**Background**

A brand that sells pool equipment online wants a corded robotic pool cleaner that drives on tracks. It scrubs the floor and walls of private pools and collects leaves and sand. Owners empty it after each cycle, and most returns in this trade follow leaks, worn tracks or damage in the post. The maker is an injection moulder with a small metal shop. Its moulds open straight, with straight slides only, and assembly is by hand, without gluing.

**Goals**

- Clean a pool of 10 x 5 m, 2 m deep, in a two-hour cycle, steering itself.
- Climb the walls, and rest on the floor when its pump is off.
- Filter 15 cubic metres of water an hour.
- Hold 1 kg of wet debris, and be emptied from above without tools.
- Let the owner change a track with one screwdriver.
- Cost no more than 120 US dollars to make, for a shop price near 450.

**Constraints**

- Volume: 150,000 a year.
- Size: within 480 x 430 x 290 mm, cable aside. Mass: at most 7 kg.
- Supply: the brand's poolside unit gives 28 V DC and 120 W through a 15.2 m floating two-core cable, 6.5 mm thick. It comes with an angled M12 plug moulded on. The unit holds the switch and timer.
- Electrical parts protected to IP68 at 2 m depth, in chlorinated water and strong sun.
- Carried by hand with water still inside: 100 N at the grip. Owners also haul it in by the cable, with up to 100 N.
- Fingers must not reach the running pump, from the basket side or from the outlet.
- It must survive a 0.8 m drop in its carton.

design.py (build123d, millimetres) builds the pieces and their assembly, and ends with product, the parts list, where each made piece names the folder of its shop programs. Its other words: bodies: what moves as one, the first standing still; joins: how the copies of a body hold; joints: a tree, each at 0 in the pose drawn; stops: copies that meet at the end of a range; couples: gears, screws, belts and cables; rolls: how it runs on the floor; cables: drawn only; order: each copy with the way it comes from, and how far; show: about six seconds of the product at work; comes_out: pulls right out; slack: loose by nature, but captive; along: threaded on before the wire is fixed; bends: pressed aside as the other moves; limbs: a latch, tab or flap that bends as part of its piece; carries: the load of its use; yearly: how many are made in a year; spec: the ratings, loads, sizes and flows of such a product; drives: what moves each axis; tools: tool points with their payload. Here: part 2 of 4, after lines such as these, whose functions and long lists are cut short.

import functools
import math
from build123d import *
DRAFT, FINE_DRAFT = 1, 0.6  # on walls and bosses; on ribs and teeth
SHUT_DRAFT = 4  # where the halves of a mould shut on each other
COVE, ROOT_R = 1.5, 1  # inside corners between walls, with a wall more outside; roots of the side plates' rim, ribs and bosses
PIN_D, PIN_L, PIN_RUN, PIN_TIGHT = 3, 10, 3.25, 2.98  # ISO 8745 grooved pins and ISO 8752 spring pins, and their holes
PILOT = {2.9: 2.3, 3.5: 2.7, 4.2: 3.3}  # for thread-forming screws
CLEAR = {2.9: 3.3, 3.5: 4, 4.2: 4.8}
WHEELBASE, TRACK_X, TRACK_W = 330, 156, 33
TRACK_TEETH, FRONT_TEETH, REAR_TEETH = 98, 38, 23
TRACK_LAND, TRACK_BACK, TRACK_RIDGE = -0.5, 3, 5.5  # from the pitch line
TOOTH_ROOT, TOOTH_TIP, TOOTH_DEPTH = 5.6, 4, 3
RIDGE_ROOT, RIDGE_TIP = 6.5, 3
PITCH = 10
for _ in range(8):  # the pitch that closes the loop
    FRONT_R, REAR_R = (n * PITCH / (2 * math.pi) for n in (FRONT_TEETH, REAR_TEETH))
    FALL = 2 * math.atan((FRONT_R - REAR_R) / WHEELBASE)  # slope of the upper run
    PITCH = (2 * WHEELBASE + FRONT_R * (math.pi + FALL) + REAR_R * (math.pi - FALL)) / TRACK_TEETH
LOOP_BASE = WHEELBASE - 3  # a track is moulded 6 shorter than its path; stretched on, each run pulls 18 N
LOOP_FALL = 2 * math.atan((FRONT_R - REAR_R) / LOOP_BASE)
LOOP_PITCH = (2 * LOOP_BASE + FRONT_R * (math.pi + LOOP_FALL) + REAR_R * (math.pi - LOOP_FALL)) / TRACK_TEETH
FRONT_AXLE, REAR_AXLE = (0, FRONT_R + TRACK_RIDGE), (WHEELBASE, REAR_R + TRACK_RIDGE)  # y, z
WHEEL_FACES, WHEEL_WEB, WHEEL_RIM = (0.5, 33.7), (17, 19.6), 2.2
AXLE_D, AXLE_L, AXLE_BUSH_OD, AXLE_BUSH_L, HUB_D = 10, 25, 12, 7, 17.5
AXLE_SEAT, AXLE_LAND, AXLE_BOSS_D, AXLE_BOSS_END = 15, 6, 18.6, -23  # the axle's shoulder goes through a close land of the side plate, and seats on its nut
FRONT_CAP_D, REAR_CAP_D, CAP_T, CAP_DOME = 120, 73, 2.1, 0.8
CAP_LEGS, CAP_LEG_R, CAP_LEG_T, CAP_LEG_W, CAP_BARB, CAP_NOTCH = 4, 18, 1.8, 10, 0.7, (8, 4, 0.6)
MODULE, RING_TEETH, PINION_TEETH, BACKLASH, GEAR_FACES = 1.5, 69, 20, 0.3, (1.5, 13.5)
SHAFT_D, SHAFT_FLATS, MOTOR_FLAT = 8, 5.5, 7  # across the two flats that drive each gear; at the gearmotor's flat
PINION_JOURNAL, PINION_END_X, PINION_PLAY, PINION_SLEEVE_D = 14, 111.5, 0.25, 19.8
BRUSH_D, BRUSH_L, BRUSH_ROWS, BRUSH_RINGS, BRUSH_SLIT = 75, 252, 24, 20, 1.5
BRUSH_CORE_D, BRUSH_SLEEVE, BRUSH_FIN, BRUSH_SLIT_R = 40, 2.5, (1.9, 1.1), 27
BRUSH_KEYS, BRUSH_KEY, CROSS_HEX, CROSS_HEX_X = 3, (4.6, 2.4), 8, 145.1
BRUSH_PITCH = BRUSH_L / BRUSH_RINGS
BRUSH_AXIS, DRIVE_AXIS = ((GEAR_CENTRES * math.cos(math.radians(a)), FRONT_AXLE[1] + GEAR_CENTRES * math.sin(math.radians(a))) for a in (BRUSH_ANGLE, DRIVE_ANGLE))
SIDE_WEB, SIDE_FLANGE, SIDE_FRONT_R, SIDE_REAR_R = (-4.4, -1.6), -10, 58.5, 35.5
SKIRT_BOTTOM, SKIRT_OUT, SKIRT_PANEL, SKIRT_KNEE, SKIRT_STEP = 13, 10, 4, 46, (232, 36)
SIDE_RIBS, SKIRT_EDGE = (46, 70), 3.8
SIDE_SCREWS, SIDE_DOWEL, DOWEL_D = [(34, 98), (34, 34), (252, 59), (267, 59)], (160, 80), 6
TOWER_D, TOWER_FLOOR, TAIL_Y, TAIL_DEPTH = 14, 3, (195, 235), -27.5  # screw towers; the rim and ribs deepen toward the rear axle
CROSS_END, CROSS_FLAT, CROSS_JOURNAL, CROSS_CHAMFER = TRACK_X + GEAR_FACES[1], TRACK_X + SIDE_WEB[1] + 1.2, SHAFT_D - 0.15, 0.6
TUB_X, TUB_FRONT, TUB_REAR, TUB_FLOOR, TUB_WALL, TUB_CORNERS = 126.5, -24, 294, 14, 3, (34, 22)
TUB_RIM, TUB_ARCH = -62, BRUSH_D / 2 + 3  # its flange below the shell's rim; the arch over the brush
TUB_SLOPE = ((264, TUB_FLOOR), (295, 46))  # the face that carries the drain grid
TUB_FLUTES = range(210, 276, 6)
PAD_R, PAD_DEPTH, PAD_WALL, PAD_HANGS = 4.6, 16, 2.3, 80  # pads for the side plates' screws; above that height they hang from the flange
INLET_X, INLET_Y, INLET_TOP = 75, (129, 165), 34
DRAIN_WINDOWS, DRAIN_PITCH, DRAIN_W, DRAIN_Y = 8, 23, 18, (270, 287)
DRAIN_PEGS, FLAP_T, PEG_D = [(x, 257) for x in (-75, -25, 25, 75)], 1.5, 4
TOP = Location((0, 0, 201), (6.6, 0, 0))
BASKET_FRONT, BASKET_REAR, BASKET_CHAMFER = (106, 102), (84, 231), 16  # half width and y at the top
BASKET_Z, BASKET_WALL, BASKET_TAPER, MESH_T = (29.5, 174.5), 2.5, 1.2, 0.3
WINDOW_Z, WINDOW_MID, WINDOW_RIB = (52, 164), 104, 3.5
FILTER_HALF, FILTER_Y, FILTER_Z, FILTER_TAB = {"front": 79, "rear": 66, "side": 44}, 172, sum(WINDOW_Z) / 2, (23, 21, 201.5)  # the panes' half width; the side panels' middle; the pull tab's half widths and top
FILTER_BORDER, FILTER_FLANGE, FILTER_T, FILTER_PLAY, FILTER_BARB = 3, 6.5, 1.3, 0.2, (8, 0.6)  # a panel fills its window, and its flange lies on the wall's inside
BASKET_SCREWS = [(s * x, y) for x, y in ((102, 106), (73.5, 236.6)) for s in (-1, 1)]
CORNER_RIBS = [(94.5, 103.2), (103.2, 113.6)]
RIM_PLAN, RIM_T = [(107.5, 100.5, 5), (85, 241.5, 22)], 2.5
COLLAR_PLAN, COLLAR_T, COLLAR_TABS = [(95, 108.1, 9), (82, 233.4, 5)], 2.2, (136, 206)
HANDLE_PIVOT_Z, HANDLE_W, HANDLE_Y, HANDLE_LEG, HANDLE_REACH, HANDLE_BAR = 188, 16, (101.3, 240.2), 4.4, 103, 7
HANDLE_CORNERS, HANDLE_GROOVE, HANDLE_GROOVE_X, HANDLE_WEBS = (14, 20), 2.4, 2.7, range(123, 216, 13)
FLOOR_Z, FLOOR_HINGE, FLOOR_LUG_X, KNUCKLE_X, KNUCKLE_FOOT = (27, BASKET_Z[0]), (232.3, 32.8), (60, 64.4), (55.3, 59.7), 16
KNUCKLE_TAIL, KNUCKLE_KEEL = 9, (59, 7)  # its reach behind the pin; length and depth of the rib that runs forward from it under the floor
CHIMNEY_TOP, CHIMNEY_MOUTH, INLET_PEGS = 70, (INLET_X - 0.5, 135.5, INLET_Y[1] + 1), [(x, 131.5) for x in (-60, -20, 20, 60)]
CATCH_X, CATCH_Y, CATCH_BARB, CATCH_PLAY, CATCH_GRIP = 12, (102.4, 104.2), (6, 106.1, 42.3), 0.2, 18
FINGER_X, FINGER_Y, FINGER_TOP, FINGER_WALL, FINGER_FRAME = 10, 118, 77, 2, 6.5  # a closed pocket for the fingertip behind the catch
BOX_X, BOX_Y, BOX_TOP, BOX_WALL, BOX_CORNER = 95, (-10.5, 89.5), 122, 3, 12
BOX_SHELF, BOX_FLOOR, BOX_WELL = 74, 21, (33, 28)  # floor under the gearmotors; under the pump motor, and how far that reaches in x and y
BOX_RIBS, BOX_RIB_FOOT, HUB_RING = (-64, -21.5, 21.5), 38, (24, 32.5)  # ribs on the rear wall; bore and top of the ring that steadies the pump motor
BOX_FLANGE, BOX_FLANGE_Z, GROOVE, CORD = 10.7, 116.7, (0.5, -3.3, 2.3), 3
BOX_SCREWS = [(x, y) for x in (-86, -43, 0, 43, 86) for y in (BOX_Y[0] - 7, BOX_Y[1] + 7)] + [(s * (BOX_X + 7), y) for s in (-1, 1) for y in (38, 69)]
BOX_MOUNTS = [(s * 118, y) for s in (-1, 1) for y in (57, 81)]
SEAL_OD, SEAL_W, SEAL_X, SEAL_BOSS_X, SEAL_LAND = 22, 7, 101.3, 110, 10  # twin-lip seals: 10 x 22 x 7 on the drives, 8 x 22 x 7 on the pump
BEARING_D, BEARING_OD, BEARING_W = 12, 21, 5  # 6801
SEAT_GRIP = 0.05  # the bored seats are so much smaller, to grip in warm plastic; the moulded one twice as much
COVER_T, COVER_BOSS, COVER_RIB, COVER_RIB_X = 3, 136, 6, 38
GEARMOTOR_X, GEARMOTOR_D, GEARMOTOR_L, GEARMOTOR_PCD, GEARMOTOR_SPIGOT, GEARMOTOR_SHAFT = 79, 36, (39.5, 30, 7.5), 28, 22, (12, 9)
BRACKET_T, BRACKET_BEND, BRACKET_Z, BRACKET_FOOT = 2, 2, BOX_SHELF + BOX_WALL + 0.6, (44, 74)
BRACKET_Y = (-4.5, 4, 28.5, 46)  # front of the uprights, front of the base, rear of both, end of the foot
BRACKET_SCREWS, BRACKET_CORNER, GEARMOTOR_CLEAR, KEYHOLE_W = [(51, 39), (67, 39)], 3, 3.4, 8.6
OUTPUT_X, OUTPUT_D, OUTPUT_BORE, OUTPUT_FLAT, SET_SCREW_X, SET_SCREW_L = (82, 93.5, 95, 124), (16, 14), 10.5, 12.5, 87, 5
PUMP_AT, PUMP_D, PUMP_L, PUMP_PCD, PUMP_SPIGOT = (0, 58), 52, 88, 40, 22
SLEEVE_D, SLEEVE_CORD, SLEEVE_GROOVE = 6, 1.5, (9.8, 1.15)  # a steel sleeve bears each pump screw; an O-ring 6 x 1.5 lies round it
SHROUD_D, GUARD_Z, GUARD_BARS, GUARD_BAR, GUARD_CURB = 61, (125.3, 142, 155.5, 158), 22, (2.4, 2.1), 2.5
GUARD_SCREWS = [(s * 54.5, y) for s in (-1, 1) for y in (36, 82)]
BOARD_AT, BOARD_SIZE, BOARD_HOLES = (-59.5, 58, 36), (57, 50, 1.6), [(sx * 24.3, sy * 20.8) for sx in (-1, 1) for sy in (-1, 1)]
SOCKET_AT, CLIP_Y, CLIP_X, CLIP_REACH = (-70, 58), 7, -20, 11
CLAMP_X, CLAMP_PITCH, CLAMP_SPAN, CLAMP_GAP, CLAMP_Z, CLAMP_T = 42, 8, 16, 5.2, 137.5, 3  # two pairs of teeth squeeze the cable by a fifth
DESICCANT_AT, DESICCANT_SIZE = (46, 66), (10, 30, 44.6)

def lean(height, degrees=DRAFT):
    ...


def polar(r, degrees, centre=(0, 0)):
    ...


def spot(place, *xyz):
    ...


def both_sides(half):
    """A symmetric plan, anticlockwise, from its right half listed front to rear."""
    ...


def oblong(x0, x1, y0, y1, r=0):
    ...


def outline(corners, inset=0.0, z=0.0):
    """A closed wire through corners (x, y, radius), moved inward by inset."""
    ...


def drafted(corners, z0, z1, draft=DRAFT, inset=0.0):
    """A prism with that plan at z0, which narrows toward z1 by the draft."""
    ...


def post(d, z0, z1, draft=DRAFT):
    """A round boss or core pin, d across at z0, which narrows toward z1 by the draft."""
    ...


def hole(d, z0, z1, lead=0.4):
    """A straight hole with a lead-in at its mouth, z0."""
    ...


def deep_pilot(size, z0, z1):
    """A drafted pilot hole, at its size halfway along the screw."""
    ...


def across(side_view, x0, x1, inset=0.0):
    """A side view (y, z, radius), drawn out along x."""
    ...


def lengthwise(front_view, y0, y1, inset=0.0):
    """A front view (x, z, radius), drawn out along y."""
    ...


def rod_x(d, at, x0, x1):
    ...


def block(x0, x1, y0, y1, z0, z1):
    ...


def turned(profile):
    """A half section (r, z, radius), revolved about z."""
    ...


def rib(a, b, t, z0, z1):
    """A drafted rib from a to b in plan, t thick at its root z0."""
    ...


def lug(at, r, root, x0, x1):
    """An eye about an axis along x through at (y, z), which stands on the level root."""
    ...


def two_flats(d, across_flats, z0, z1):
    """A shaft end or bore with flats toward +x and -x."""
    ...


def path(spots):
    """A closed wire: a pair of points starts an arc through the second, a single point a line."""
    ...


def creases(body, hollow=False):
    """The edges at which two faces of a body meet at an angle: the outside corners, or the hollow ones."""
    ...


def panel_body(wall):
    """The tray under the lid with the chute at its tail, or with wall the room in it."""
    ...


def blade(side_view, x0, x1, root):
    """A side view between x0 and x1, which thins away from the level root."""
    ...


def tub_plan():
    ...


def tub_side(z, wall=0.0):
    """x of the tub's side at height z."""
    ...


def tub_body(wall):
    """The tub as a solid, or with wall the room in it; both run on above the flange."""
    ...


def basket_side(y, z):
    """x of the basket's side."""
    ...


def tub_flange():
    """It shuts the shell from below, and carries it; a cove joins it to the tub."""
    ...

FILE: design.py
def screw_pad(y, z):
    """A pad for a screw of the side plate, the groove that cores it, and the x of its face."""
    wall, groove = tub_side(z), PAD_R - PAD_WALL
    if z > PAD_HANGS:  # outside the wall, cored from above
        face, flange = wall + PAD_DEPTH - TUB_WALL, spot(TOP, 0, y - 7, TUB_RIM - TUB_WALL / 2)[2]
        pad = lug((y, z), PAD_R, flange, wall - 1.5, face + lean(flange - z, FINE_DRAFT))
        return pad, drafted(oblong(wall - 6, face - PAD_WALL, y - groove, y + groove), z + PAD_R - 0.4, flange + 5, -DRAFT), face
    pad = lug((y, z), PAD_R, TUB_FLOOR + 1, wall - PAD_DEPTH - 0.5, wall - 1.5) & tub_body(1)  # inside the wall, cored from below
    return pad, drafted(oblong(wall - PAD_DEPTH + PAD_WALL + 0.7, wall + 3, y - groove, y + groove), z - PAD_R + 0.4, 0, -DRAFT), wall


def make_chassis():
    floor, shelf = TUB_FLOOR + TUB_WALL, BOX_FLANGE_Z
    with BuildPart() as tub:
        add(tub_body(0) - TOP * block(-200, 200, -100, 400, TUB_RIM - 1, 60))
        add(tub_flange())
        for s in (-1, 1):  # fine upright flutes behind the shell's hem
            add([rib((s * (TUB_X - 1), y), (s * (tub_side(170) + 1.2), y), 3, spot(TOP, 0, y - 5, TUB_RIM - 1.5)[2], 92) for y in TUB_FLUTES])
        add(tub_body(TUB_WALL), mode=Mode.SUBTRACT)
        # inlet slot with its collar, and the drain grid
        add(drafted(oblong(-INLET_X, INLET_X, *INLET_Y, 3), floor, INLET_TOP, DRAFT, -2.2))
        add(drafted(oblong(-INLET_X, INLET_X, *INLET_Y, 3), TUB_FLOOR, INLET_TOP), mode=Mode.SUBTRACT)
        add(drafted(oblong(-INLET_X, INLET_X, *INLET_Y, 3), floor, FLOOR_Z[0], DRAFT, -7) - drafted(oblong(-INLET_X, INLET_X, *INLET_Y, 3), floor, FLOOR_Z[0], -DRAFT, -5))  # the basket seals on this ring
        with GridLocations(DRAIN_PITCH, 0, DRAIN_WINDOWS, 1):
            add(drafted(oblong(-DRAIN_W / 2, DRAIN_W / 2, *DRAIN_Y, 2), 60, TUB_FLOOR), mode=Mode.SUBTRACT)
        with Locations(*DRAIN_PEGS):
            add(hole(PEG_D + 0.1, TUB_FLOOR, floor + 1), mode=Mode.SUBTRACT)
        # ribs that carry and guide the basket
        gap = lean(BASKET_Z[1] - floor, BASKET_TAPER) - 0.5
        for s in (-1, 1):
            add([rib((s * 74, y0), (s * 74, y1), 2, floor - 0.5, FLOOR_Z[0]) for y0, y1 in ((112, INLET_Y[0] - 6), (INLET_Y[1] + 6, 214))])
            for y in (135, 205):
                x = basket_side(y - 1, floor) + 0.5
                guide = [(x, floor - 0.5), (tub_side(floor, 1.5), floor - 0.5), (tub_side(88, 1.5), 88), (x + 9, 88), (x + lean(76 - floor, BASKET_TAPER), 76)]
                add(lengthwise([(s * a, b) for a, b in guide], y - 2, y + 2) & drafted(oblong(-140, 140, y - 1.4, y + 1.4), floor - 1, 90, FINE_DRAFT))
            for x, y, way in ((60, BASKET_FRONT[1] + gap, -1), (40, BASKET_REAR[1] - gap, 1)):
                guide = [(y, floor - 0.5), (y + way * 12, floor - 0.5), (y + way * 5, 51), (y + way * lean(45 - floor, BASKET_TAPER), 45)]
                add(across(guide, s * x - 2, s * x + 2) & drafted(oblong(s * x - 1.2, s * x + 1.2, 0, 300), floor - 1, 60, FINE_DRAFT))
        with Locations(*BOX_MOUNTS):
            add(post(8.4, shelf - 1, shelf - 16))
            add(deep_pilot(4.2, shelf, shelf - 13.6), mode=Mode.SUBTRACT)
        for at in SIDE_SCREWS:
            pad, groove, face = screw_pad(*at)
            add([pad, pad.mirror(Plane.YZ)])
            pilot = Plane.YZ * (Pos(*at) * deep_pilot(4.2, face + 0.2, face - 13.6))
            add([groove, groove.mirror(Plane.YZ), pilot, pilot.mirror(Plane.YZ)], mode=Mode.SUBTRACT)
        for s in (-1, 1):  # a side plate's sleeve centres it, and its dowel clocks it
            add([rod_x(PINION_SLEEVE_D + 0.2, DRIVE_AXIS, s * 118, s * 135), rod_x(DOWEL_D + 0.3, SIDE_DOWEL, s * 120, s * 135)], mode=Mode.SUBTRACT)
    return tub.part


def hull(inset, z):
    """The side plate's outline round both axles."""
    r0, r1 = SIDE_FRONT_R - inset, SIDE_REAR_R - inset
    line = math.degrees(math.atan2(REAR_AXLE[1] - FRONT_AXLE[1], WHEELBASE))
    a = math.degrees(math.acos((r0 - r1) / math.dist(FRONT_AXLE, REAR_AXLE)))
    at = lambda centre, r, angle: (*polar(r, line + angle, centre), z)
    return path([(at(FRONT_AXLE, r0, a), at(FRONT_AXLE, r0, 180)), (at(FRONT_AXLE, r0, -a),), (at(REAR_AXLE, r1, -a), at(REAR_AXLE, r1, 0)), (at(REAR_AXLE, r1, a),)])


def skirt(wall):
    """The panel between the wheels, which flares a little toward the track's lower run; with wall the room in it."""
    low, (step_y, step_z) = SIDE_WEB[0] - 1 if wall else SIDE_WEB[1] - 0.5, SKIRT_STEP
    under_track = lambda y: FRONT_AXLE[1] + (FRONT_R + TRACK_LAND - TOOTH_DEPTH - 3) / math.cos(FALL) - y * math.tan(FALL)
    plan = [(10, SKIRT_BOTTOM), (WHEELBASE, SKIRT_BOTTOM), (WHEELBASE, step_z), (step_y, step_z, 3), (step_y, under_track(step_y), 5), (10, under_track(10))]
    sweep_ = [(0, -20), (140, -20), (140, SKIRT_PANEL), (SKIRT_KNEE, SKIRT_PANEL, 20), (SKIRT_BOTTOM + 6, SKIRT_OUT, 6), (0, SKIRT_OUT)]
    body = drafted(plan, low, SKIRT_OUT + 1, DRAFT, wall) & across(sweep_, 0, WHEELBASE + 5, wall)
    body = body.fillet(SKIRT_EDGE - wall, [edge for edge in creases(body) if edge.bounding_box().min.Z > 0 and 15 < edge.center().X < WHEELBASE - 5])
    return body.cut(*(Pos(*axle) * post(2 * (r + 2 + wall), low - 1, 30, -DRAFT) for axle, r in ((FRONT_AXLE, FRONT_R), (REAR_AXLE, REAR_R))))


def side_ribs():
    """The ribs that tie each axle to its screws, as (from, to, depth)."""
    (upper, lower, first, second), (y, z) = SIDE_SCREWS, REAR_AXLE
    front = [(FRONT_AXLE, to, AXLE_BOSS_END) for to in (lower, DRIVE_AXIS, BRUSH_AXIS)] + [(upper, to, -14) for to in (FRONT_AXLE, lower, DRIVE_AXIS)]
    top, bottom = (first[0], 2 * z + 8), (first[0], 0)
    tail = [(bottom, top), (first, second), (second, REAR_AXLE), (second, (y - 24, 2 * z)), (second, (y - 18, 0)), (bottom, REAR_AXLE), ((y, 0), (y, 2 * z))]
    return front + [(a, b, TAIL_DEPTH) for a, b in tail]


def side_plate():
    (inner, outer), (y0, y1) = SIDE_WEB, TAIL_Y
    here = Plane.YZ.offset(TRACK_X).location.inverse()
    tub = here * drafted(tub_plan(), TUB_FLOOR, 200, -DRAFT)
    behind = (skirt(1.3) + block(-70, 400, 0, 130, -40, inner + 0.5)) & Solid.extrude(Face(hull(1.8, -40)), (0, 0, 80))
    with BuildPart() as plate:
        add(Solid.make_loft([hull(0, outer), hull(lean(SIDE_FLANGE - outer), SIDE_FLANGE)], ruled=True))
        fillet(plate.faces().sort_by(Axis.Z)[0].edges(), 1.6)
        add(Solid.make_loft([hull(2.8, inner), hull(2.6, SIDE_FLANGE)], ruled=True), mode=Mode.SUBTRACT)
        add(skirt(0))
        add(skirt(2.6), mode=Mode.SUBTRACT)
        add([rib((SKIRT_STEP[0] - 2.2, z), (WHEELBASE - math.sqrt((REAR_R + 3) ** 2 - (z - REAR_AXLE[1]) ** 2), z), 2, outer - 0.5, SKIRT_PANEL - 0.6) for z in SIDE_RIBS])
        # all that follows is behind the plate or under a wheel
        rim = Solid.make_loft([hull(0.8, inner + 0.5), hull(1.2, TAIL_DEPTH)], ruled=True) - Solid.make_loft([hull(3.4, inner + 0.5), hull(3, TAIL_DEPTH)], ruled=True)
        add(rim & lengthwise([(y0 - 10, 0), (y0, SIDE_FLANGE + 2), (y1, TAIL_DEPTH - 1), (400, TAIL_DEPTH - 1), (400, 0)], 0, 130))
        add([rib(a, b, 2.5, SKIRT_OUT, depth) & behind for a, b, depth in side_ribs()])
        with Locations(FRONT_AXLE, REAR_AXLE):  # seat of the axle, with a trap for its nut
            add([post(AXLE_BOSS_D + 0.4, inner + 0.5, AXLE_BOSS_END, FINE_DRAFT), post(AXLE_BOSS_D, outer - 0.5, 0)])
            add([hole(AXLE_D + 0.1, 0, -AXLE_LAND), post(AXLE_D + 0.1, -AXLE_LAND, -AXLE_SEAT, -FINE_DRAFT), post(AXLE_BOSS_D - 2, AXLE_BOSS_END, -30, -20)], mode=Mode.SUBTRACT)
            add(drafted([polar(12.92 / math.sqrt(3), 60 * k) for k in range(6)], -AXLE_SEAT, -30, -FINE_DRAFT), mode=Mode.SUBTRACT)
        with Locations(BRUSH_AXIS):  # hub for the brush, with the seat of its bush
            add(post(23, inner + 0.5, BRUSH_L / 2 + 0.8 - TRACK_X))
            add(post(17.6, inner, -40, -DRAFT), mode=Mode.SUBTRACT)
            add(post(14, inner + 0.5, outer - 9))
            add(hole(10 - 0.09, outer, -15), mode=Mode.SUBTRACT)
        with Locations(DRIVE_AXIS):  # sleeve with the seat of the pinion's bush
            add(post(PINION_SLEEVE_D + 0.55, inner + 0.5, tub_side(DRIVE_AXIS[1], TUB_WALL - 0.3) - TRACK_X, FINE_DRAFT))
            add([hole(16, outer, outer - 11), post(16, outer - 11, -35, -FINE_DRAFT)], mode=Mode.SUBTRACT)
        add(rib(*SIDE_SCREWS[2:], 8, inner + 0.4, TAIL_DEPTH + 3.5))  # it joins the two rear towers
        for at in SIDE_SCREWS:  # towers, in which the screws are driven from outside
            pad, _, face = screw_pad(*at)
            add(Pos(*at) * post(TOWER_D, inner + 0.5, face - TRACK_X - 0.2) - [tub, here * pad])
            add([Pos(*at) * post(TOWER_D - 4.4, outer + 0.1, face + TOWER_FLOOR - TRACK_X), Pos(*at) * post(CLEAR[4.2], 0, -35, 0)], mode=Mode.SUBTRACT)
        with Locations(SIDE_DOWEL):
            wall = tub_side(SIDE_DOWEL[1]) - TRACK_X
            add([post(9.4, SKIRT_PANEL - 2.1, wall + 0.1), post(DOWEL_D, wall + 0.5, wall - 2.6)])
            add(post(3.8, wall - 2.6, SKIRT_PANEL - 2.8, FINE_DRAFT), mode=Mode.SUBTRACT)
        bays = [face for face in plate.faces().filter_by(Plane.XY).filter_by_position(Axis.Z, inner - 0.01, inner + 0.01) if face.area > 150]
        fillet([edge for edge in creases(plate.part, hollow=True) if any(edge in bay.edges() for bay in bays)], ROOT_R)
    return plate.part


def make_left_side_plate():
    return side_plate()


def make_right_side_plate():
    with BuildPart() as plate:
        add(side_plate())
        mirror(about=Plane.YZ, mode=Mode.REPLACE)
    return plate.part


def flap_peg(z0, z1):
    """A pull-through peg that stands on z0 and snaps behind a wall at z1."""
    r, way = PEG_D / 2, math.copysign(1, z1 - z0)
    return turned([(0, z0 - 0.5 * way), (r, z0 - 0.5 * way), (r, z1), (r + 0.8, z1), (r + 0.8, z1 + 0.6 * way), (r - 0.7, z1 + 4 * way), (0, z1 + 4 * way)])


def drain_flap_side(drop=0.0):
    (y0, z0), (y1, z1) = TUB_SLOPE
    slope = math.atan2(z1 - z0, y1 - y0)
    tip = polar(39, math.degrees(slope), (y0, z0))
    return [(DRAIN_PEGS[0][1] - 6, z0 - drop), (y0 + drop * math.tan(slope / 2), z0 - drop), (tip[0] + drop * math.sin(slope), tip[1] - drop * math.cos(slope))]


def make_drain_flap():  # lies outside the grid: suction shuts it, trapped water opens it
    half = DRAIN_WINDOWS * DRAIN_PITCH / 2 + 2
    with BuildPart() as flap:
        add(across(drain_flap_side() + drain_flap_side(FLAP_T)[::-1], -half, half))
        with Locations(*DRAIN_PEGS):
            add(flap_peg(TUB_FLOOR, TUB_FLOOR + TUB_WALL))
    return flap.part


# ---------------------------------------------------------------- tracks, wheels, gears and brush
def on_track(s, h):
    """The point s along the moulded loop's pitch line, from the nose up over the top, and h outside it; the origin is the middle of the front bend."""
    rear, fall = (LOOP_BASE, REAR_R - FRONT_R), math.degrees(LOOP_FALL)
    s %= TRACK_TEETH * LOOP_PITCH
    for length, spot in ((FRONT_R * (math.pi / 2 + LOOP_FALL), lambda s: polar(FRONT_R + h, 180 - math.degrees(s / FRONT_R))),
                         (LOOP_BASE, lambda s: polar(s, -fall, polar(FRONT_R + h, 90 - fall))),
                         (REAR_R * (math.pi - LOOP_FALL), lambda s: polar(REAR_R + h, 90 - fall - math.degrees(s / REAR_R), rear)),
                         (LOOP_BASE, lambda s: (LOOP_BASE - s, -FRONT_R - h)),
                         (math.inf, lambda s: polar(FRONT_R + h, -90 - math.degrees(s / FRONT_R)))):
        if s <= length:
            return spot(s)
        s -= length


def make_track():  # drawn as moulded: where it lies in the wheels, it is stretched
    def toothed(pitch, count, root, tip, base, crest):
        spots = []
        for k in range(count):
            s = k * pitch
            spots += [(on_track(s - root / 2, base),), (on_track(s - tip / 2, crest),), (on_track(s + tip / 2, crest),), (on_track(s + root / 2, base), on_track(s + pitch / 2, base))]
        return path(spots)
    back = toothed(2 * LOOP_PITCH, TRACK_TEETH // 2, RIDGE_ROOT, RIDGE_TIP, TRACK_BACK, TRACK_RIDGE)
    teeth = toothed(LOOP_PITCH, TRACK_TEETH, TOOTH_ROOT, TOOTH_TIP, TRACK_LAND, TRACK_LAND - TOOTH_DEPTH)
    with BuildPart() as track:
        extrude(Face(back, [teeth]), amount=TRACK_W, dir=(0, 0, 1))
    return track.part


def sprocket(teeth, inset, z):
    """A wheel's outline, with a gap for a tooth of the track on the +x axis."""
    r = teeth * PITCH / (2 * math.pi)
    tip, root, spots = r + TRACK_LAND - inset, r + TRACK_LAND - TOOTH_DEPTH - 0.2 - inset, []
    wide, narrow = (math.degrees((w / 2 + 0.35 + inset) / r) for w in (TOOTH_ROOT, TOOTH_TIP))
    for k in range(teeth):
        a = k * 360 / teeth
        spots += [((*polar(tip, a - wide), z),), ((*polar(root, a - narrow), z),), ((*polar(root, a + narrow), z),), ((*polar(tip, a + wide), z), (*polar(tip, a + 180 / teeth), z))]
    return path(spots)


def involute(teeth, addendum, dedendum, thinner, z, first=0):
    """A spur gear's outline at 20 degrees, with a tooth at the angle first."""
    r = MODULE * teeth / 2
    base, tip, root, spots = r * math.cos(math.radians(20)), r + addendum, r - dedendum, []
    unroll = lambda at: math.tan(math.acos(base / at)) - math.acos(base / at)
    half = lambda at: math.degrees(math.pi / (2 * teeth) - thinner / (2 * r) + unroll(r) - unroll(max(at, base)))
    start = max(root, base + 0.1)
    for k in range(teeth):
        at = lambda radius, side: (*polar(radius, first + k * 360 / teeth + side * half(radius)), z)
        spots += [(at(root, -1),)] * (root < start) + [(at(start, -1), at(r, -1)), (at(tip, -1),), (at(tip, 1), at(r, 1))] + [(at(start, 1),)] * (root < start) + [(at(root, 1),)]
    return path(spots)


def wheel_bore_r(teeth):
    return teeth * PITCH / (2 * math.pi) + TRACK_LAND - TOOTH_DEPTH - 0.2 - WHEEL_RIM


def wheel(teeth, ring_gear):
    (inboard, outboard), (web0, web1), bore = WHEEL_FACES, WHEEL_WEB, wheel_bore_r(teeth)
    with BuildPart() as part:
        add(Solid.make_loft([sprocket(teeth, lean(web0 - z, FINE_DRAFT), z) for z in (inboard, web0, outboard)], ruled=True))
        add(post(2 * bore, outboard, web1), mode=Mode.SUBTRACT)
        if ring_gear:
            slope = lean(web0 - inboard, FINE_DRAFT)
            add(Solid.make_loft([involute(RING_TEETH, 1.25 * MODULE - k * slope, 0.8 * MODULE + k * slope, (2 * k - 1.4) * slope - BACKLASH / 2, z, 90) for k, z in enumerate((inboard, web0))], ruled=True), mode=Mode.SUBTRACT)
        else:
            add(post(2 * bore, inboard, web0), mode=Mode.SUBTRACT)
        add([post(HUB_D, web0, 1.2), post(HUB_D, web1, AXLE_L - 1.2)])
        with PolarLocations(0, CAP_LEGS, 180 / CAP_LEGS):
            add(rib((HUB_D / 2 - 1, 0), (bore + 0.6, 0), 1.7, web1 - 0.5, AXLE_L - 2))
        add([hole(AXLE_BUSH_OD, 1.2, 0.5 + AXLE_BUSH_L), hole(AXLE_BUSH_OD, AXLE_L - 1.2, AXLE_L - 0.5 - AXLE_BUSH_L)], mode=Mode.SUBTRACT)  # seats of the bushes
        add([post(AXLE_D + 1.2, web0, z, -DRAFT) for z in (0, AXLE_L)], mode=Mode.SUBTRACT)
        with PolarLocations(0, CAP_LEGS):  # slots for the cap's legs
            add(block(CAP_LEG_R - CAP_LEG_T - 1.4, CAP_LEG_R + 0.05, -CAP_LEG_W / 2 - 0.2, CAP_LEG_W / 2 + 0.2, web0 - 1, web1 + 1), mode=Mode.SUBTRACT)
    return part.part


def make_front_wheel():
    return wheel(FRONT_TEETH, ring_gear=True)


def make_rear_wheel():
    return wheel(REAR_TEETH, ring_gear=False)


def cap_notch(d):
    """Behind a cap's rim, for a blade to prise it off."""
    (wide, long, deep), z = CAP_NOTCH, WHEEL_FACES[1]
    return Rot(0, 0, 180 / CAP_LEGS) * block(d / 2 - long, d / 2 + 1, -wide / 2, wide / 2, z, z + deep)


def wheel_cap(d, teeth, groove_r):
    z, r, spigot, catch = WHEEL_FACES[1], d / 2, wheel_bore_r(teeth) - 0.2, WHEEL_WEB[0] - 0.1
    dome = lambda at: z + CAP_T + CAP_DOME * (1 - (at / r) ** 2)
    with BuildPart() as cap:
        with BuildSketch(Plane.XZ):
            with BuildLine():
                Polyline((0, dome(0)), (0, z), (spigot - 1.6, z), (spigot - 1.5, z - 3.5), (spigot - 0.3, z - 3.5), (spigot, z), (r, z), (r - 0.05, z + 1))
                ThreePointArc((r - 0.05, z + 1), (r - 0.5, z + CAP_T - 0.35), (r - 1.4, dome(r - 1.4)))
                ThreePointArc((r - 1.4, dome(r - 1.4)), (r / 2, dome(r / 2)), (0, dome(0)))
            make_face()
            with Locations((groove_r, dome(groove_r) + 0.5)):
                Circle(1, mode=Mode.SUBTRACT)
        revolve(axis=Axis.Z)
        with Locations((0, 0, dome(0) + 4.6)):
            Sphere(5, mode=Mode.SUBTRACT)  # dimple
        out, inner = CAP_LEG_R, CAP_LEG_R - CAP_LEG_T
        leg = [(inner - 0.3, z), (inner + 0.1, catch - 3.7), (out - 0.5, catch - 3.7), (out + CAP_BARB, catch - CAP_BARB - 0.5), (out + CAP_BARB, catch - CAP_BARB), (out, catch), (out, z)]
        with PolarLocations(0, CAP_LEGS):  # snap legs, whose barbs slope at 45 degrees and let go at about 50 N, and gaps in the spigot for their slides
            add(block(out, r, -CAP_LEG_W / 2 - 1.5, CAP_LEG_W / 2 + 1.5, z - 4, z), mode=Mode.SUBTRACT)
            add(lengthwise(leg, -CAP_LEG_W / 2, CAP_LEG_W / 2))
        add(cap_notch(d), mode=Mode.SUBTRACT)
    return cap.part


def make_front_cap():
    return wheel_cap(FRONT_CAP_D, FRONT_TEETH, 55)


def make_rear_cap():
    return wheel_cap(REAR_CAP_D, REAR_TEETH, 24)


def pinion_teeth(hub_d):
    z0, z1 = GEAR_FACES
    slope = lean(z1 - z0, FINE_DRAFT)
    teeth = Solid.make_loft([involute(PINION_TEETH, MODULE - k * slope, 1.25 * MODULE + k * slope, BACKLASH / 2 + (2 * k - 0.4) * slope, z) for k, z in enumerate(GEAR_FACES)], ruled=True)
    return teeth - (post(MODULE * (PINION_TEETH - 2.5) - 4.4, z1, z0 + 2.6) - post(hub_d, z0, z1 + 1))


def make_brush_gear():
    z0, z1 = GEAR_FACES
    with BuildPart() as gear:
        add(pinion_teeth(13))
        add([post(13, z0, SIDE_WEB[1] + 1.2), post(12.5, z1, WHEEL_WEB[0] - 1.2)])
        add([two_flats(CROSS_JOURNAL - 0.09, SHAFT_FLATS - 0.08, -2, z1 + 1), post(SHAFT_D + 0.4, z1, WHEEL_WEB[0], -DRAFT)], mode=Mode.SUBTRACT)
        add(Solid.make_cone(SHAFT_D / 2 + 0.4, SHAFT_D / 2 - 1.5, 1.9, Plane.XY.offset(SIDE_WEB[1] + 1.2)), mode=Mode.SUBTRACT)
    return gear.part

def make_drive_pinion():
    (z0, z1), end, seat, journal = GEAR_FACES, PINION_END_X - TRACK_X, OUTPUT_X[3] - TRACK_X, (PINION_JOURNAL - 0.15) / 2
    with BuildPart() as gear:
        add(pinion_teeth(PINION_JOURNAL + 0.6))
        add([post(17, z0, SIDE_WEB[1] + 1.2), turned([(0, z0), (journal, z0), (journal, end + 1), (journal - 0.6, end), (0, end)])])
        add(post(PINION_JOURNAL, z1, WHEEL_WEB[0] - 0.6))  # the wheel's web keeps it on its shaft
        add(post(SHAFT_D + 0.5, seat + 0.5, WHEEL_WEB[0], -DRAFT), mode=Mode.SUBTRACT)
        add(two_flats(SHAFT_D + PINION_PLAY, SHAFT_FLATS + PINION_PLAY, end, seat + 1), mode=Mode.SUBTRACT)  # it floats on the flats, and slips off by hand
        add(Solid.make_cone(SHAFT_D / 2 + 0.6, SHAFT_D / 2 - 1.3, 1.9, Plane.XY.offset(end)), mode=Mode.SUBTRACT)
    return gear.part


def make_cross_shaft():  # carries the brush, which the left track drives; its shoulders run between the two bushes
    r = CROSS_JOURNAL / 2
    with BuildPart() as shaft:
        with BuildSketch():
            RegularPolygon(CROSS_HEX / 2, 6, major_radius=False)
        extrude(amount=CROSS_HEX_X, both=True)
        for s, end in ((1, CROSS_END), (-1, CROSS_FLAT)):
            add(turned([(0, s * CROSS_HEX_X), (r, s * CROSS_HEX_X), (r, s * (end - CROSS_CHAMFER)), (r - CROSS_CHAMFER, s * end), (0, s * end)]))
        add([block(side * SHAFT_FLATS / 2, side * 9, -9, 9, CROSS_FLAT, CROSS_END + 1) for side in (-1, 1)], mode=Mode.SUBTRACT)
    return shaft.part


def core_key(grow=0.0):
    """A key of a ring, or with grow its groove in the core."""
    (w, h), r = BRUSH_KEY, BRUSH_CORE_D / 2
    return Face(outline(oblong(r - h, r + 1, -w / 2, w / 2), -grow))


def core_section():
    with BuildSketch() as section:
        Circle(BRUSH_CORE_D / 2)
        Circle(BRUSH_CORE_D / 2 - 2, mode=Mode.SUBTRACT)
        RegularPolygon(CROSS_HEX / 2 + 2.1, 6, major_radius=False)
        with PolarLocations(BRUSH_CORE_D / 4 + 1.5, BRUSH_KEYS):
            Rectangle(BRUSH_CORE_D / 2 - 7, 1.8)
        with PolarLocations(BRUSH_CORE_D / 2 - 3, BRUSH_KEYS):
            Rectangle(2.8, BRUSH_KEY[0] + 3.8)
        fillet([corner for cell in section.face().inner_wires() for corner in cell.vertices() if abs(Vector(corner).length - (BRUSH_CORE_D / 2 - 2)) < 0.01], 1)
        RegularPolygon(CROSS_HEX / 2 + 0.1, 6, major_radius=False, mode=Mode.SUBTRACT)
        with PolarLocations(0, BRUSH_KEYS):
            add(core_key(0.1), mode=Mode.SUBTRACT)
    return section.sketch


def make_brush_core():
    with BuildPart() as core:
        extrude(core_section(), amount=BRUSH_L / 2, both=True)
    return core.part


def make_brush_ring():
    r, (root, tip) = BRUSH_CORE_D / 2 + BRUSH_SLEEVE, BRUSH_FIN
    with BuildPart() as brush:
        with BuildSketch():
            Circle(r)
            with PolarLocations(0, BRUSH_ROWS, 180 / BRUSH_ROWS):
                Polygon((r - 1, -root / 2), (BRUSH_D / 2, -tip / 2), (BRUSH_D / 2, tip / 2), (r - 1, root / 2), align=None)
            Circle(BRUSH_CORE_D / 2 - 0.45, mode=Mode.SUBTRACT)  # stretched on
            with PolarLocations(0, BRUSH_KEYS):
                add(core_key())
        extrude(amount=BRUSH_PITCH)
        add([turned(oblong(BRUSH_SLIT_R, BRUSH_D, z - BRUSH_SLIT / 2, z + BRUSH_SLIT / 2)) for z in (0, BRUSH_PITCH)], mode=Mode.SUBTRACT)  # the slits between tabs
    return brush.part


# ---------------------------------------------------------------- basket
def basket_plan():
    (x0, y0), (x1, y1), c = BASKET_FRONT, BASKET_REAR, BASKET_CHAMFER
    return both_sides([(x0 - c, y0, 4), (x0 + (x1 - x0) * c / (y1 - y0), y0 + c, 4), (x1, y1, 5)])


def basket_body(wall):
    return drafted(basket_plan(), BASKET_Z[1], BASKET_Z[0], BASKET_TAPER, wall)


def filter_outline(wall, grow):
    """A filter panel's outline, so far beyond its panes; the front one is notched for the finger pocket."""
    u, v = FILTER_HALF[wall] + grow, WINDOW_Z[1] - FILTER_Z + grow
    corners, rim = oblong(-u, u, -v, v, 3), FINGER_FRAME + FILTER_BORDER - grow
    x, top = FINGER_X + rim, FINGER_TOP + rim - FILTER_Z
    notch = [(-x, -v, 1), (-x, top, 1), (x, top, 1), (x, -v, 1)]
    return corners[:1] + notch * (wall == "front") + corners[1:]


def filter_panes(wall):
    """The openings between a filter panel's ribs."""
    u, v, mid = FILTER_HALF[wall], WINDOW_Z[1] - FILTER_Z, WINDOW_MID - FILTER_Z
    with BuildSketch() as panes:
        add(Face(outline(filter_outline(wall, 0))))
        with Locations((0, mid)):
            Rectangle(WINDOW_RIB, 300, mode=Mode.SUBTRACT)
            Rectangle(300, WINDOW_RIB, mode=Mode.SUBTRACT)
            if wall == "front":
                Circle(7, mode=Mode.SUBTRACT)
                for s in (-1, 1):
                    Rectangle(300, WINDOW_RIB - 0.5, rotation=s * math.degrees(math.atan2(v - mid, u)), mode=Mode.SUBTRACT)
        if wall == "front":
            with Locations(*[(s * x, y) for s in (-1, 1) for x, y in ((u * 0.58, v + 1), (u + 1, v - 17))]):
                Circle(8, mode=Mode.SUBTRACT)
            with Locations((0, -v)):
                Rectangle(2 * (FINGER_X + FINGER_FRAME + FILTER_BORDER), 2 * (v + mid - 15), mode=Mode.SUBTRACT)
    return panes.sketch


def finger_plan():
    x = FINGER_X + FINGER_WALL + 0.4
    return oblong(-x, x, BASKET_FRONT[1] + 3.6, FINGER_Y + FINGER_WALL + 0.4)


def finger_pocket(wall):
    """The room behind the floor's catch, whose barb hooks on its sill; with wall, the box round it. Its heel is cut away for the chimney's swing."""
    front, sill = BASKET_FRONT[1], CATCH_BARB[2] - CATCH_PLAY
    heel = across([(FINGER_Y - 7, sill - 5), (FINGER_Y + 10, sill - 5), (FINGER_Y + 10, sill + 46)], -20, 20, wall)
    if wall:
        return drafted(finger_plan(), sill - wall, FINGER_TOP + wall, FINE_DRAFT) - heel
    return Plane.XZ * drafted(oblong(-FINGER_X, FINGER_X, sill, FINGER_TOP), -front - 2, -FINGER_Y, FINE_DRAFT) - heel


def make_basket_frame():
    top, (y_front, y_rear) = BASKET_Z[1], (BASKET_FRONT[1], BASKET_REAR[1])
    with BuildPart() as frame:
        add(basket_body(0))
        for x, y in BASKET_SCREWS:  # bosses for the rim, each on a web; their cones lead the basket in
            foot = (x - math.copysign(5.5, x), y + 5) if y < 150 else (x, y_rear - 1.5)
            add([Pos(x, y) * turned([(0, top), (3.2, top), (3, top - 10), (0.8, top - 14), (0, top - 14)]), rib((x, y), foot, 2.2, top, top - 11)])
            add(Pos(x, y) * hole(PILOT[2.9], top, top - 9.5), mode=Mode.SUBTRACT)
        for x, y in CORNER_RIBS:  # two ribs make a post of each front corner
            add([rib((s * x, y), (s * (x - 5.5), y + 5), 3, top, WINDOW_MID - 20) for s in (-1, 1)])
        add(basket_body(BASKET_WALL), mode=Mode.SUBTRACT)
        for wall, plane, u, span in (("front", Plane.XZ, 0, (1 - y_front, -7 - y_front)), ("rear", Plane.XZ, 0, (-1 - y_rear, 7 - y_rear)), ("side", Plane.YZ, FILTER_Y, (-120, 120))):
            add(plane * (Pos(u, FILTER_Z) * drafted(filter_outline(wall, FILTER_BORDER), *span, 0)), mode=Mode.SUBTRACT)  # windows
        add(finger_pocket(FINGER_WALL))
        add(finger_pocket(0), mode=Mode.SUBTRACT)
        for s in (-1, 1):  # the floor's hinge stands behind the wall, so that floor and wall stay whole
            add(Pos(0, *FLOOR_HINGE) * Rot(-90, 0, 0) * lug((0, 0), 3.1, -5.5, s * FLOOR_LUG_X[0], s * FLOOR_LUG_X[1]))
            add(rod_x(PIN_TIGHT, FLOOR_HINGE, s * (FLOOR_LUG_X[0] - 1), s * (FLOOR_LUG_X[1] + 1)), mode=Mode.SUBTRACT)
    return frame.part


def barb_slots(wall):
    """The slots in a filter panel's flange through which its four barbs are moulded; the mesh covers them."""
    (wide, _), u, v = FILTER_BARB, 0.4 * FILTER_HALF[wall], WINDOW_Z[1] - FILTER_Z + FILTER_BORDER - FILTER_PLAY
    return [Rot(0, 0, turn) * drafted(oblong(s * u - wide / 2, s * u + wide / 2, v, v + 1.1), -BASKET_WALL - 0.9, FILTER_T, -SHUT_DRAFT) for s in (-1, 1) for turn in (0, 180)]


def filter_panel(wall):  # it snaps into its window from inside, the stream presses it home, and a push from outside frees it
    (wide, barb), u, edge, back = FILTER_BARB, 0.4 * FILTER_HALF[wall], WINDOW_Z[1] - FILTER_Z + FILTER_BORDER - FILTER_PLAY, -BASKET_WALL
    with BuildPart() as panel:
        add([drafted(filter_outline(wall, FILTER_FLANGE), 0, FILTER_T, 0), drafted(filter_outline(wall, FILTER_BORDER - FILTER_PLAY), 0, back, 0)])
        if wall == "rear":
            root, tip, top = FILTER_TAB
            add(drafted(both_sides([(root, edge), (tip, top - FILTER_Z, 4)]), 0, FILTER_T, 0))
        add(barb_slots(wall), mode=Mode.SUBTRACT)
        tooth = [(edge - 1.8, back), (edge - 1.6, back - 2), (edge - 0.4, back - 2), (edge + FILTER_PLAY + barb, back - 1), (edge + FILTER_PLAY + barb, back - 0.7), (edge, back)]
        with PolarLocations(0, 2):
            add([across(tooth, s * u - wide / 2, s * u + wide / 2) for s in (-1, 1)])
        extrude(filter_panes(wall), amount=5, both=True, mode=Mode.SUBTRACT)
    return panel.part


def make_front_filter_panel():
    return filter_panel("front")


def make_rear_filter_panel():
    return filter_panel("rear")


def make_side_filter_panel():
    return filter_panel("side")


def mesh(wall):  # woven polypropylene, welded to its panel; drawn without its pores
    with BuildPart() as cloth:
        extrude(Face(outline(filter_outline(wall, FILTER_FLANGE))), amount=MESH_T, dir=(0, 0, 1))
    return cloth.part


def make_front_mesh():
    return mesh("front")


def make_rear_mesh():
    return mesh("rear")


def make_side_mesh():
    return mesh("side")


def filter_place(spot, inward):
    """Flat on the inside of the wall that passes through spot at the basket's top."""
    n = Vector(*inward).normalized()
    origin = Vector(*spot, FILTER_Z) + n * (BASKET_WALL + lean(BASKET_Z[1] - FILTER_Z, BASKET_TAPER))
    return Plane(origin, x_dir=(-n.Y, n.X, 0), z_dir=n + Vector(0, 0, lean(1, BASKET_TAPER))).location


def make_basket_rim():
    z0, z1, pad = BASKET_Z[1], BASKET_Z[1] + RIM_T, HANDLE_LEG + 0.4
    with BuildPart() as rim:
        add(drafted(both_sides(RIM_PLAN), z0, z1))
        add(drafted(both_sides(COLLAR_PLAN), z1, 220, FINE_DRAFT))
        for y, wall, way in ((HANDLE_Y[0] + pad, COLLAR_PLAN[0][1], 1), (HANDLE_Y[1] - pad, COLLAR_PLAN[1][1], -1)):
            add(drafted(oblong(-5, 5, *sorted((y, wall + way * 1.5))), z1, HANDLE_PIVOT_Z + 5, FINE_DRAFT))  # pads for the handle's pins
            with Locations(*[(s * 60, y - way * 2.5) for s in (-1, 1)]):
                add(drafted(oblong(-1.2, 1.2, -2.2, 2.2), z1, HANDLE_PIVOT_Z - HANDLE_W / 2 + lean(60, FINE_DRAFT)))  # the folded handle lies on these
        add(drafted(both_sides(COLLAR_PLAN), z0, 220, -FINE_DRAFT, COLLAR_T + 0.35), mode=Mode.SUBTRACT)
        (x0, y0, _), (x1, y1, _) = COLLAR_PLAN
        for y in COLLAR_TABS:  # gussets inside the collar
            x = x0 + (x1 - x0) * (y - y0) / (y1 - y0) - COLLAR_T / 2
            for s in (-1, 1):
                gusset = [(s * x, z0), (s * (x - 10), z0), (s * (x - 9.7), z0 + 14, 7), (s * x, z0 + 16)]
                add(lengthwise(gusset, y - 2, y + 2) & drafted(oblong(-110, 110, y - 1, y + 1), z0, z0 + 20, FINE_DRAFT))
        add(TOP * panel_body(-0.1), mode=Mode.SUBTRACT)  # the lid's panel shuts on the collar
        add(Plane.XZ * (Pos(0, HANDLE_PIVOT_Z) * post(PIN_TIGHT, -HANDLE_Y[0], -HANDLE_Y[1], 0)), mode=Mode.SUBTRACT)
        with Locations(*BASKET_SCREWS):
            add(post(CLEAR[2.9], z0, z1, 0), mode=Mode.SUBTRACT)
    return rim.part


def handle_arch(leg, bar, half=HANDLE_W):
    """The handle's side view, less leg at its legs and bar at its top; z is 0 at the pivots."""
    (y0, y1), top = HANDLE_Y, HANDLE_REACH - bar
    slope, foot, (front, rear) = lean(top, FINE_DRAFT), leg + lean(HANDLE_W) * (-1 if leg else 1), (r - leg * 1.2 for r in HANDLE_CORNERS)
    return across([(y0 + foot, -HANDLE_W), (y1 - foot, -HANDLE_W), (y1 - leg, 0), (y1 - leg - slope, top, rear), (y0 + leg + slope, top, front), (y0 + leg, 0)], -half, half)


def handle_width():
    r = HANDLE_W / 2
    tip = r - lean(HANDLE_REACH + 2, FINE_DRAFT)
    return Solid.extrude(Plane.XZ.offset(-90) * Face(path([((-r, 0), (0, -r)), ((r, 0),), ((tip, HANDLE_REACH + 2),), ((-tip, HANDLE_REACH + 2),)])), (0, 170, 0))


def make_basket_handle():
    with BuildPart() as handle:
        add((handle_arch(0, 0) - handle_arch(HANDLE_LEG, HANDLE_BAR)) & handle_width())
        with GridLocations(2 * HANDLE_GROOVE_X, 0, 2, 1):  # grooves between its three ribs, with webs across them in the grip
            groove = drafted(oblong(-HANDLE_GROOVE / 2, HANDLE_GROOVE / 2, 90, 250), 60, HANDLE_REACH + 1, -FINE_DRAFT) + drafted(oblong(-HANDLE_GROOVE / 2, HANDLE_GROOVE / 2, 90, 250), 60, 12, FINE_DRAFT)
            webs = [rib((-2, y), (2, y), 1.6, HANDLE_REACH - HANDLE_BAR, HANDLE_REACH + 2) for y in HANDLE_WEBS]
            add(groove - [handle_arch(1.8, HANDLE_BAR - 2.8), *webs], mode=Mode.SUBTRACT)
        add(Plane.XZ * post(PIN_TIGHT, -90, -250, 0), mode=Mode.SUBTRACT)
    return handle.part


def chimney(wall):
    return drafted(oblong(-INLET_X, INLET_X, *INLET_Y, 3), FLOOR_Z[0], CHIMNEY_TOP - wall, DRAFT, wall - 4.8)


def make_basket_floor():
    (z0, z1), (half, barb_y, barb_z), (y0, y1) = FLOOR_Z, CATCH_BARB, CATCH_Y
    with BuildPart() as floor:
        add(drafted(basket_plan(), z0, z1, DRAFT, lean(BASKET_Z[1] - z0, BASKET_TAPER)))
        add(block(-CATCH_X, CATCH_X, y0, y1 + 4, z0, z1))
        add(chimney(0))
        add(chimney(2.2), mode=Mode.SUBTRACT)
        add(drafted(oblong(-CHIMNEY_MOUTH[0], CHIMNEY_MOUTH[0], *CHIMNEY_MOUTH[1:], 3), CHIMNEY_TOP - 3, CHIMNEY_TOP + 1, 0), mode=Mode.SUBTRACT)
        with Locations(*INLET_PEGS):
            add(hole(PEG_D + 0.1, CHIMNEY_TOP, CHIMNEY_TOP - 3), mode=Mode.SUBTRACT)
        add(drafted(oblong(-CATCH_X, CATCH_X, y0 - 0.1, y1), z1 - 0.5, barb_z + CATCH_GRIP, FINE_DRAFT))  # the catch; a fingertip gets behind it in the frame's pocket
        add(across([(y1 - 0.5, barb_z), (barb_y, barb_z), (barb_y, barb_z + 0.8), (y1 - 0.5, barb_z + 4.5)], -half, half))
        add(block(-half - 1.1, half + 1.1, y1 - 0.15, barb_y + 1.1, z0 - 1, z1 + 0.5), mode=Mode.SUBTRACT)
        (y, z), tail, (long, deep) = FLOOR_HINGE, FLOOR_HINGE[0] + KNUCKLE_TAIL, KNUCKLE_KEEL
        knuckle = [(y - long, z0), (y - 12, z0 - deep, 10), (y + 1, z0 - deep, 4), (tail, z1 - 0.6), (tail - 0.2, z + 4.07), (y, z + 4.15), (y - 3.4, z + 1.8), (y - 3.7, z1 - 0.3), (y - long, z1 - 0.3)]
        for s in (-1, 1):  # knuckles, whose flat tops meet the rear wall when the floor hangs straight down
            add(blade(knuckle, s * KNUCKLE_X[0], s * KNUCKLE_X[1], z1 - 0.6))
            add(drafted(oblong(*sorted((s * (KNUCKLE_X[1] - KNUCKLE_FOOT), s * (KNUCKLE_X[1] - 1))), y - 7, y + 3), z1 - 0.5, z0, DRAFT))  # a wide foot spreads the load
            add(rod_x(PIN_RUN, FLOOR_HINGE, s * (KNUCKLE_X[0] - 1), s * FLOOR_LUG_X[0]), mode=Mode.SUBTRACT)
    return floor.part


def make_inlet_flap():  # the stream lifts it; it keeps the debris in when the pump stops
    half, _, rear = CHIMNEY_MOUTH
    with BuildPart() as flap:
        add(drafted(oblong(-half - 4, half + 4, INLET_PEGS[0][1] - 5, rear + 3.5, 3), CHIMNEY_TOP, CHIMNEY_TOP + FLAP_T, 0))
        with Locations(*INLET_PEGS):
            add(flap_peg(CHIMNEY_TOP, CHIMNEY_TOP - 2.2))
    return flap.part


# ---------------------------------------------------------------- sealed motor unit
def box_plan():
    return oblong(-BOX_X, BOX_X, *BOX_Y, BOX_CORNER)


def flange_plan(grow=BOX_FLANGE):
    return oblong(-BOX_X - grow, BOX_X + grow, BOX_Y[0] - grow, BOX_Y[1] + grow, BOX_CORNER + 2)


@functools.cache
def box_body(wall):
    """The box as a solid, or with wall the room in it: shallow under the gearmotors, deep for pump motor and board."""
    well = drafted(oblong(-120, BOX_WELL[0], BOX_WELL[1], 120, 6), BOX_FLOOR + wall, BOX_SHELF + wall + 1, -DRAFT, wall)
    shelf = across([(-30, BOX_SHELF + 21.5), (2, BOX_SHELF), (130, BOX_SHELF), (130, 140), (-30, 140)], -120, 120, wall)
    with BuildPart() as body:
        add(drafted(box_plan(), BOX_TOP, BOX_FLOOR, DRAFT, wall) & (well + shelf))
        fillet(creases(body.part, hollow=True), COVE + wall)
        fillet(creases(body.part).filter_by_position(Axis.Z, 0, BOX_FLANGE_Z), COVE + BOX_WALL - wall)
    return body.part


def seal_seat(stock):
    """The stepped bore for a drive's lip seal and bearing, with so much a side left for boring."""
    seal, bearing = ((d - SEAT_GRIP) / 2 for d in (SEAL_OD, BEARING_OD))
    mouth, step = seal + 0.7, (seal + bearing) / 2
    return turned([(0, SEAL_BOSS_X), (mouth, SEAL_BOSS_X), (seal - stock, SEAL_BOSS_X - 0.7 - stock), (seal - stock, SEAL_X), (step, SEAL_X),
                   (bearing - stock, SEAL_X - step + bearing - stock), (bearing - stock, OUTPUT_X[2]), (0, OUTPUT_X[2])])


def make_motor_box(stock=0.0):
    floor, shelf, (near, far, depth) = BOX_FLOOR + BOX_WALL, BOX_SHELF + BOX_WALL, GROOVE
    drives = [Plane((0, *DRIVE_AXIS), z_dir=(s, 0, 0)) for s in (-1, 1)]
    with BuildPart() as box:
        add(box_body(0))
        add(drafted(flange_plan(), BOX_FLANGE_Z, BOX_TOP - depth, 0))
        fillet(creases(box.part, hollow=True).group_by(Axis.Z)[0], COVE)
        add(drafted(box_plan(), BOX_TOP - depth, BOX_TOP, 0, far - 1.8))  # the groove's outer lip
        for s in (-1, 1):  # ears that rest on the chassis
            add(drafted(oblong(*sorted((s * (BOX_X + 9), s * (BOX_MOUNTS[-1][0] + 5.5))), BOX_MOUNTS[0][1] - 6.5, BOX_MOUNTS[1][1] + 6.5, 4), BOX_FLANGE_Z, BOX_TOP - depth, 0))
        with Locations(*BOX_SCREWS):
            add([post(7, BOX_FLANGE_Z, BOX_TOP - 14), post(7, BOX_FLANGE_Z, BOX_TOP, 0)])
        add([rib((x, BOX_Y[1] - 3.5), (x, BOX_Y[1] + 7), 3, BOX_FLANGE_Z + 0.5, BOX_RIB_FOOT) for x in BOX_RIBS])  # they keep the water's pressure from bowing the wall
        add([drive * post(SEAL_OD + 5.6, BOX_X - 2, SEAL_BOSS_X) for drive in drives])
        add(box_body(BOX_WALL), mode=Mode.SUBTRACT)
        add(drafted(box_plan(), BOX_TOP - depth, BOX_TOP, 0, far) - drafted(box_plan(), BOX_TOP - depth, BOX_TOP, 0, near), mode=Mode.SUBTRACT)  # O-ring groove
        for drive in drives:
            add([drive * seal_seat(stock), drive * post(OUTPUT_D[0] + 2.5, BOX_X - 6, BOX_X + 1, 0)], mode=Mode.SUBTRACT)
        with Locations(*BOX_SCREWS):
            add(deep_pilot(3.5, BOX_TOP, BOX_TOP - 12), mode=Mode.SUBTRACT)
        with Locations(*BOX_MOUNTS):
            add(post(CLEAR[4.2], BOX_FLANGE_Z, BOX_TOP, 0), mode=Mode.SUBTRACT)
        with Locations(*BRACKET_SCREWS):
            add([post(8.6, BOX_SHELF + 0.5, BRACKET_Z - 15.5), post(8.6, shelf - 0.5, BRACKET_Z)])
            add(deep_pilot(4.2, BRACKET_Z, BRACKET_Z - 12.8), mode=Mode.SUBTRACT)
        with Locations(PUMP_AT):
            add(post(HUB_RING[0] + 4.4, floor - 0.5, HUB_RING[1]) - post(HUB_RING[0], HUB_RING[1], floor - 0.5))
        with Locations(DESICCANT_AT):  # pocket for the sachet
            pocket_plan = oblong(-DESICCANT_SIZE[0] / 2, DESICCANT_SIZE[0] / 2, -DESICCANT_SIZE[1] / 2, DESICCANT_SIZE[1] / 2)
            add(drafted(pocket_plan, shelf - 0.5, shelf + 12, FINE_DRAFT, -2) - drafted(pocket_plan, shelf - 0.5, shelf + 12, -FINE_DRAFT, -0.1))
        with Locations(BOARD_AT[:2]), Locations(*BOARD_HOLES):
            add(post(6.2, floor - 0.5, BOARD_AT[2]))
            add(deep_pilot(2.9, BOARD_AT[2], floor + 0.5), mode=Mode.SUBTRACT)
    return box.part


def pump_screws():
    return [polar(PUMP_PCD / 2, 45 + 90 * k, PUMP_AT) for k in range(4)]


def clamp_screws():
    return [(CLAMP_X, CLIP_Y + s * CLAMP_SPAN / 2) for s in (-1, 1)]


PUMP_SEAL_Z, CLIP_SCREW = BOX_TOP + 5, (CLIP_X, CLIP_Y - CLIP_REACH)


def make_motor_cover():
    top, bars = BOX_TOP + COVER_T, SHROUD_D / 2 + 0.4
    with BuildPart() as cover:
        add(drafted(flange_plan(), BOX_TOP, top, 0))
        add(drafted(box_plan(), BOX_TOP, BOX_TOP - 2.8, 8, BOX_WALL + 0.2) - drafted(box_plan(), BOX_TOP, BOX_TOP - 2.8, -2, BOX_WALL + 2))  # spigot
        add(drafted(box_plan(), top, top + COVER_RIB, DRAFT, -2.4) - drafted(box_plan(), top, top + COVER_RIB, -DRAFT, -0.4))  # a rib stiffens the flange between its screws
        add(block(-15, 15, BOX_Y[1] - 2, BOX_Y[1] + 4, top, top + 7), mode=Mode.SUBTRACT)
        for x, y in BOX_SCREWS[:10]:
            way = math.copysign(1, y)
            add([rib((x + side * 16.5, y - way * 5.4), (x + side * 16.5, y + way * 3), 1.8, top - 0.5, top + 4) for side in (-1, 1) if abs(x + side * 16.5) < 80])
        add([rib((s * COVER_RIB_X, BOX_Y[0] - 1.4), (s * COVER_RIB_X, BOX_Y[1] + 1.4), 2.2, top - 0.5, top + COVER_RIB) for s in (-1, 1)])  # across the span, beside the pump
        with Locations(PUMP_AT):
            add(post(2 * bars - 0.1, top - 0.5, top + GUARD_CURB) - post(2 * bars - 3.7, top - 0.5, top + GUARD_CURB, -DRAFT))  # it backs the feet of the guard's bars
            add(post(SEAL_OD + 5.6, top - 0.5, PUMP_SEAL_Z + SEAL_W + 0.6))
            add([hole(SEAL_OD - 2 * SEAT_GRIP, PUMP_SEAL_Z + SEAL_W + 0.6, PUMP_SEAL_Z, 0.7), hole(PUMP_SPIGOT + 0.1, BOX_TOP, BOX_TOP + 2.2), post(10, BOX_TOP, PUMP_SEAL_Z, 0)], mode=Mode.SUBTRACT)
        with Locations(*pump_screws()):
            add([post(SLEEVE_D + 0.1, BOX_TOP, top, 0), post(SLEEVE_GROOVE[0], top, top - SLEEVE_GROOVE[1], 0)], mode=Mode.SUBTRACT)
        with Locations(*BOX_SCREWS):
            add(post(CLEAR[3.5], BOX_TOP, top, 0), mode=Mode.SUBTRACT)
        with Locations(SOCKET_AT):
            add(post(16.2, BOX_TOP, top, 0), mode=Mode.SUBTRACT)  # M12 panel socket
        add(rib((CLIP_X, CLIP_SCREW[1] + 2.6), (CLIP_X, CLIP_Y + 3), 2, top - 0.5, COVER_BOSS))  # under the cable clip
        outer_tooth = CLAMP_X + CLAMP_PITCH / 2  # the rib beside the pump is the clamp's inner tooth
        add(rib((outer_tooth, CLIP_Y - CLAMP_SPAN / 2), (outer_tooth, CLIP_Y + CLAMP_SPAN / 2), 2.2, top - 0.5, top + COVER_RIB))
        for spots, height in (([*GUARD_SCREWS, CLIP_SCREW], COVER_BOSS), (clamp_screws(), CLAMP_Z)):
            with Locations(*spots):
                add(post(7.6, top - 0.5, height))
                add(deep_pilot(3.5, height, top - 0.8), mode=Mode.SUBTRACT)
    return cover.part


def make_cable_clamp():
    half, tips = CLAMP_SPAN / 2, BOX_TOP + COVER_T + COVER_RIB + CLAMP_GAP - CLAMP_Z
    with BuildPart() as bar:
        add(drafted(oblong(-CLAMP_PITCH / 2 - 2, CLAMP_PITCH / 2 + 2, -half - 4.5, half + 4.5, 3), 0, CLAMP_T))
        with GridLocations(CLAMP_PITCH, 0, 2, 1):
            add(drafted(oblong(-1.1, 1.1, -half + 3, half - 3), 0, tips, 20))
        with GridLocations(0, CLAMP_SPAN, 1, 2):
            add(post(CLEAR[3.5], 0, CLAMP_T, 0), mode=Mode.SUBTRACT)
    return bar.part


def make_box_seal():
    near, far, depth = GROOVE
    line = outline(box_plan(), (near + far) / 2, BOX_TOP - depth / 2)
    with BuildPart() as seal:
        with BuildSketch(Plane(line @ 0, z_dir=line % 0)):
            Circle(CORD / 2)
        sweep(path=line)
    return seal.part


def bracket_plate():
    """An upright's outline (y, z) above its bend."""
    (y0, y1, y2, _), low, top = BRACKET_Y, BRACKET_Z + BRACKET_T + BRACKET_BEND, DRIVE_AXIS[1] + 17.5
    return [(y2, low), (y2, top, BRACKET_CORNER), (y0, top, BRACKET_CORNER), (y0, low + 4, 2), (y1, low)]


def bracket_foot():
    """The foot's outline (x, y) behind the base."""
    (x0, x1), (_, _, y0, y1) = BRACKET_FOOT, BRACKET_Y
    return [(x1, y0, 2), (x1, y1, BRACKET_CORNER), (x0, y1, BRACKET_CORNER), (x0, y0, 2)]


def gearmotor_screws():
    return [polar(GEARMOTOR_PCD / 2, 45 + 90 * k, DRIVE_AXIS) for k in range(4)]
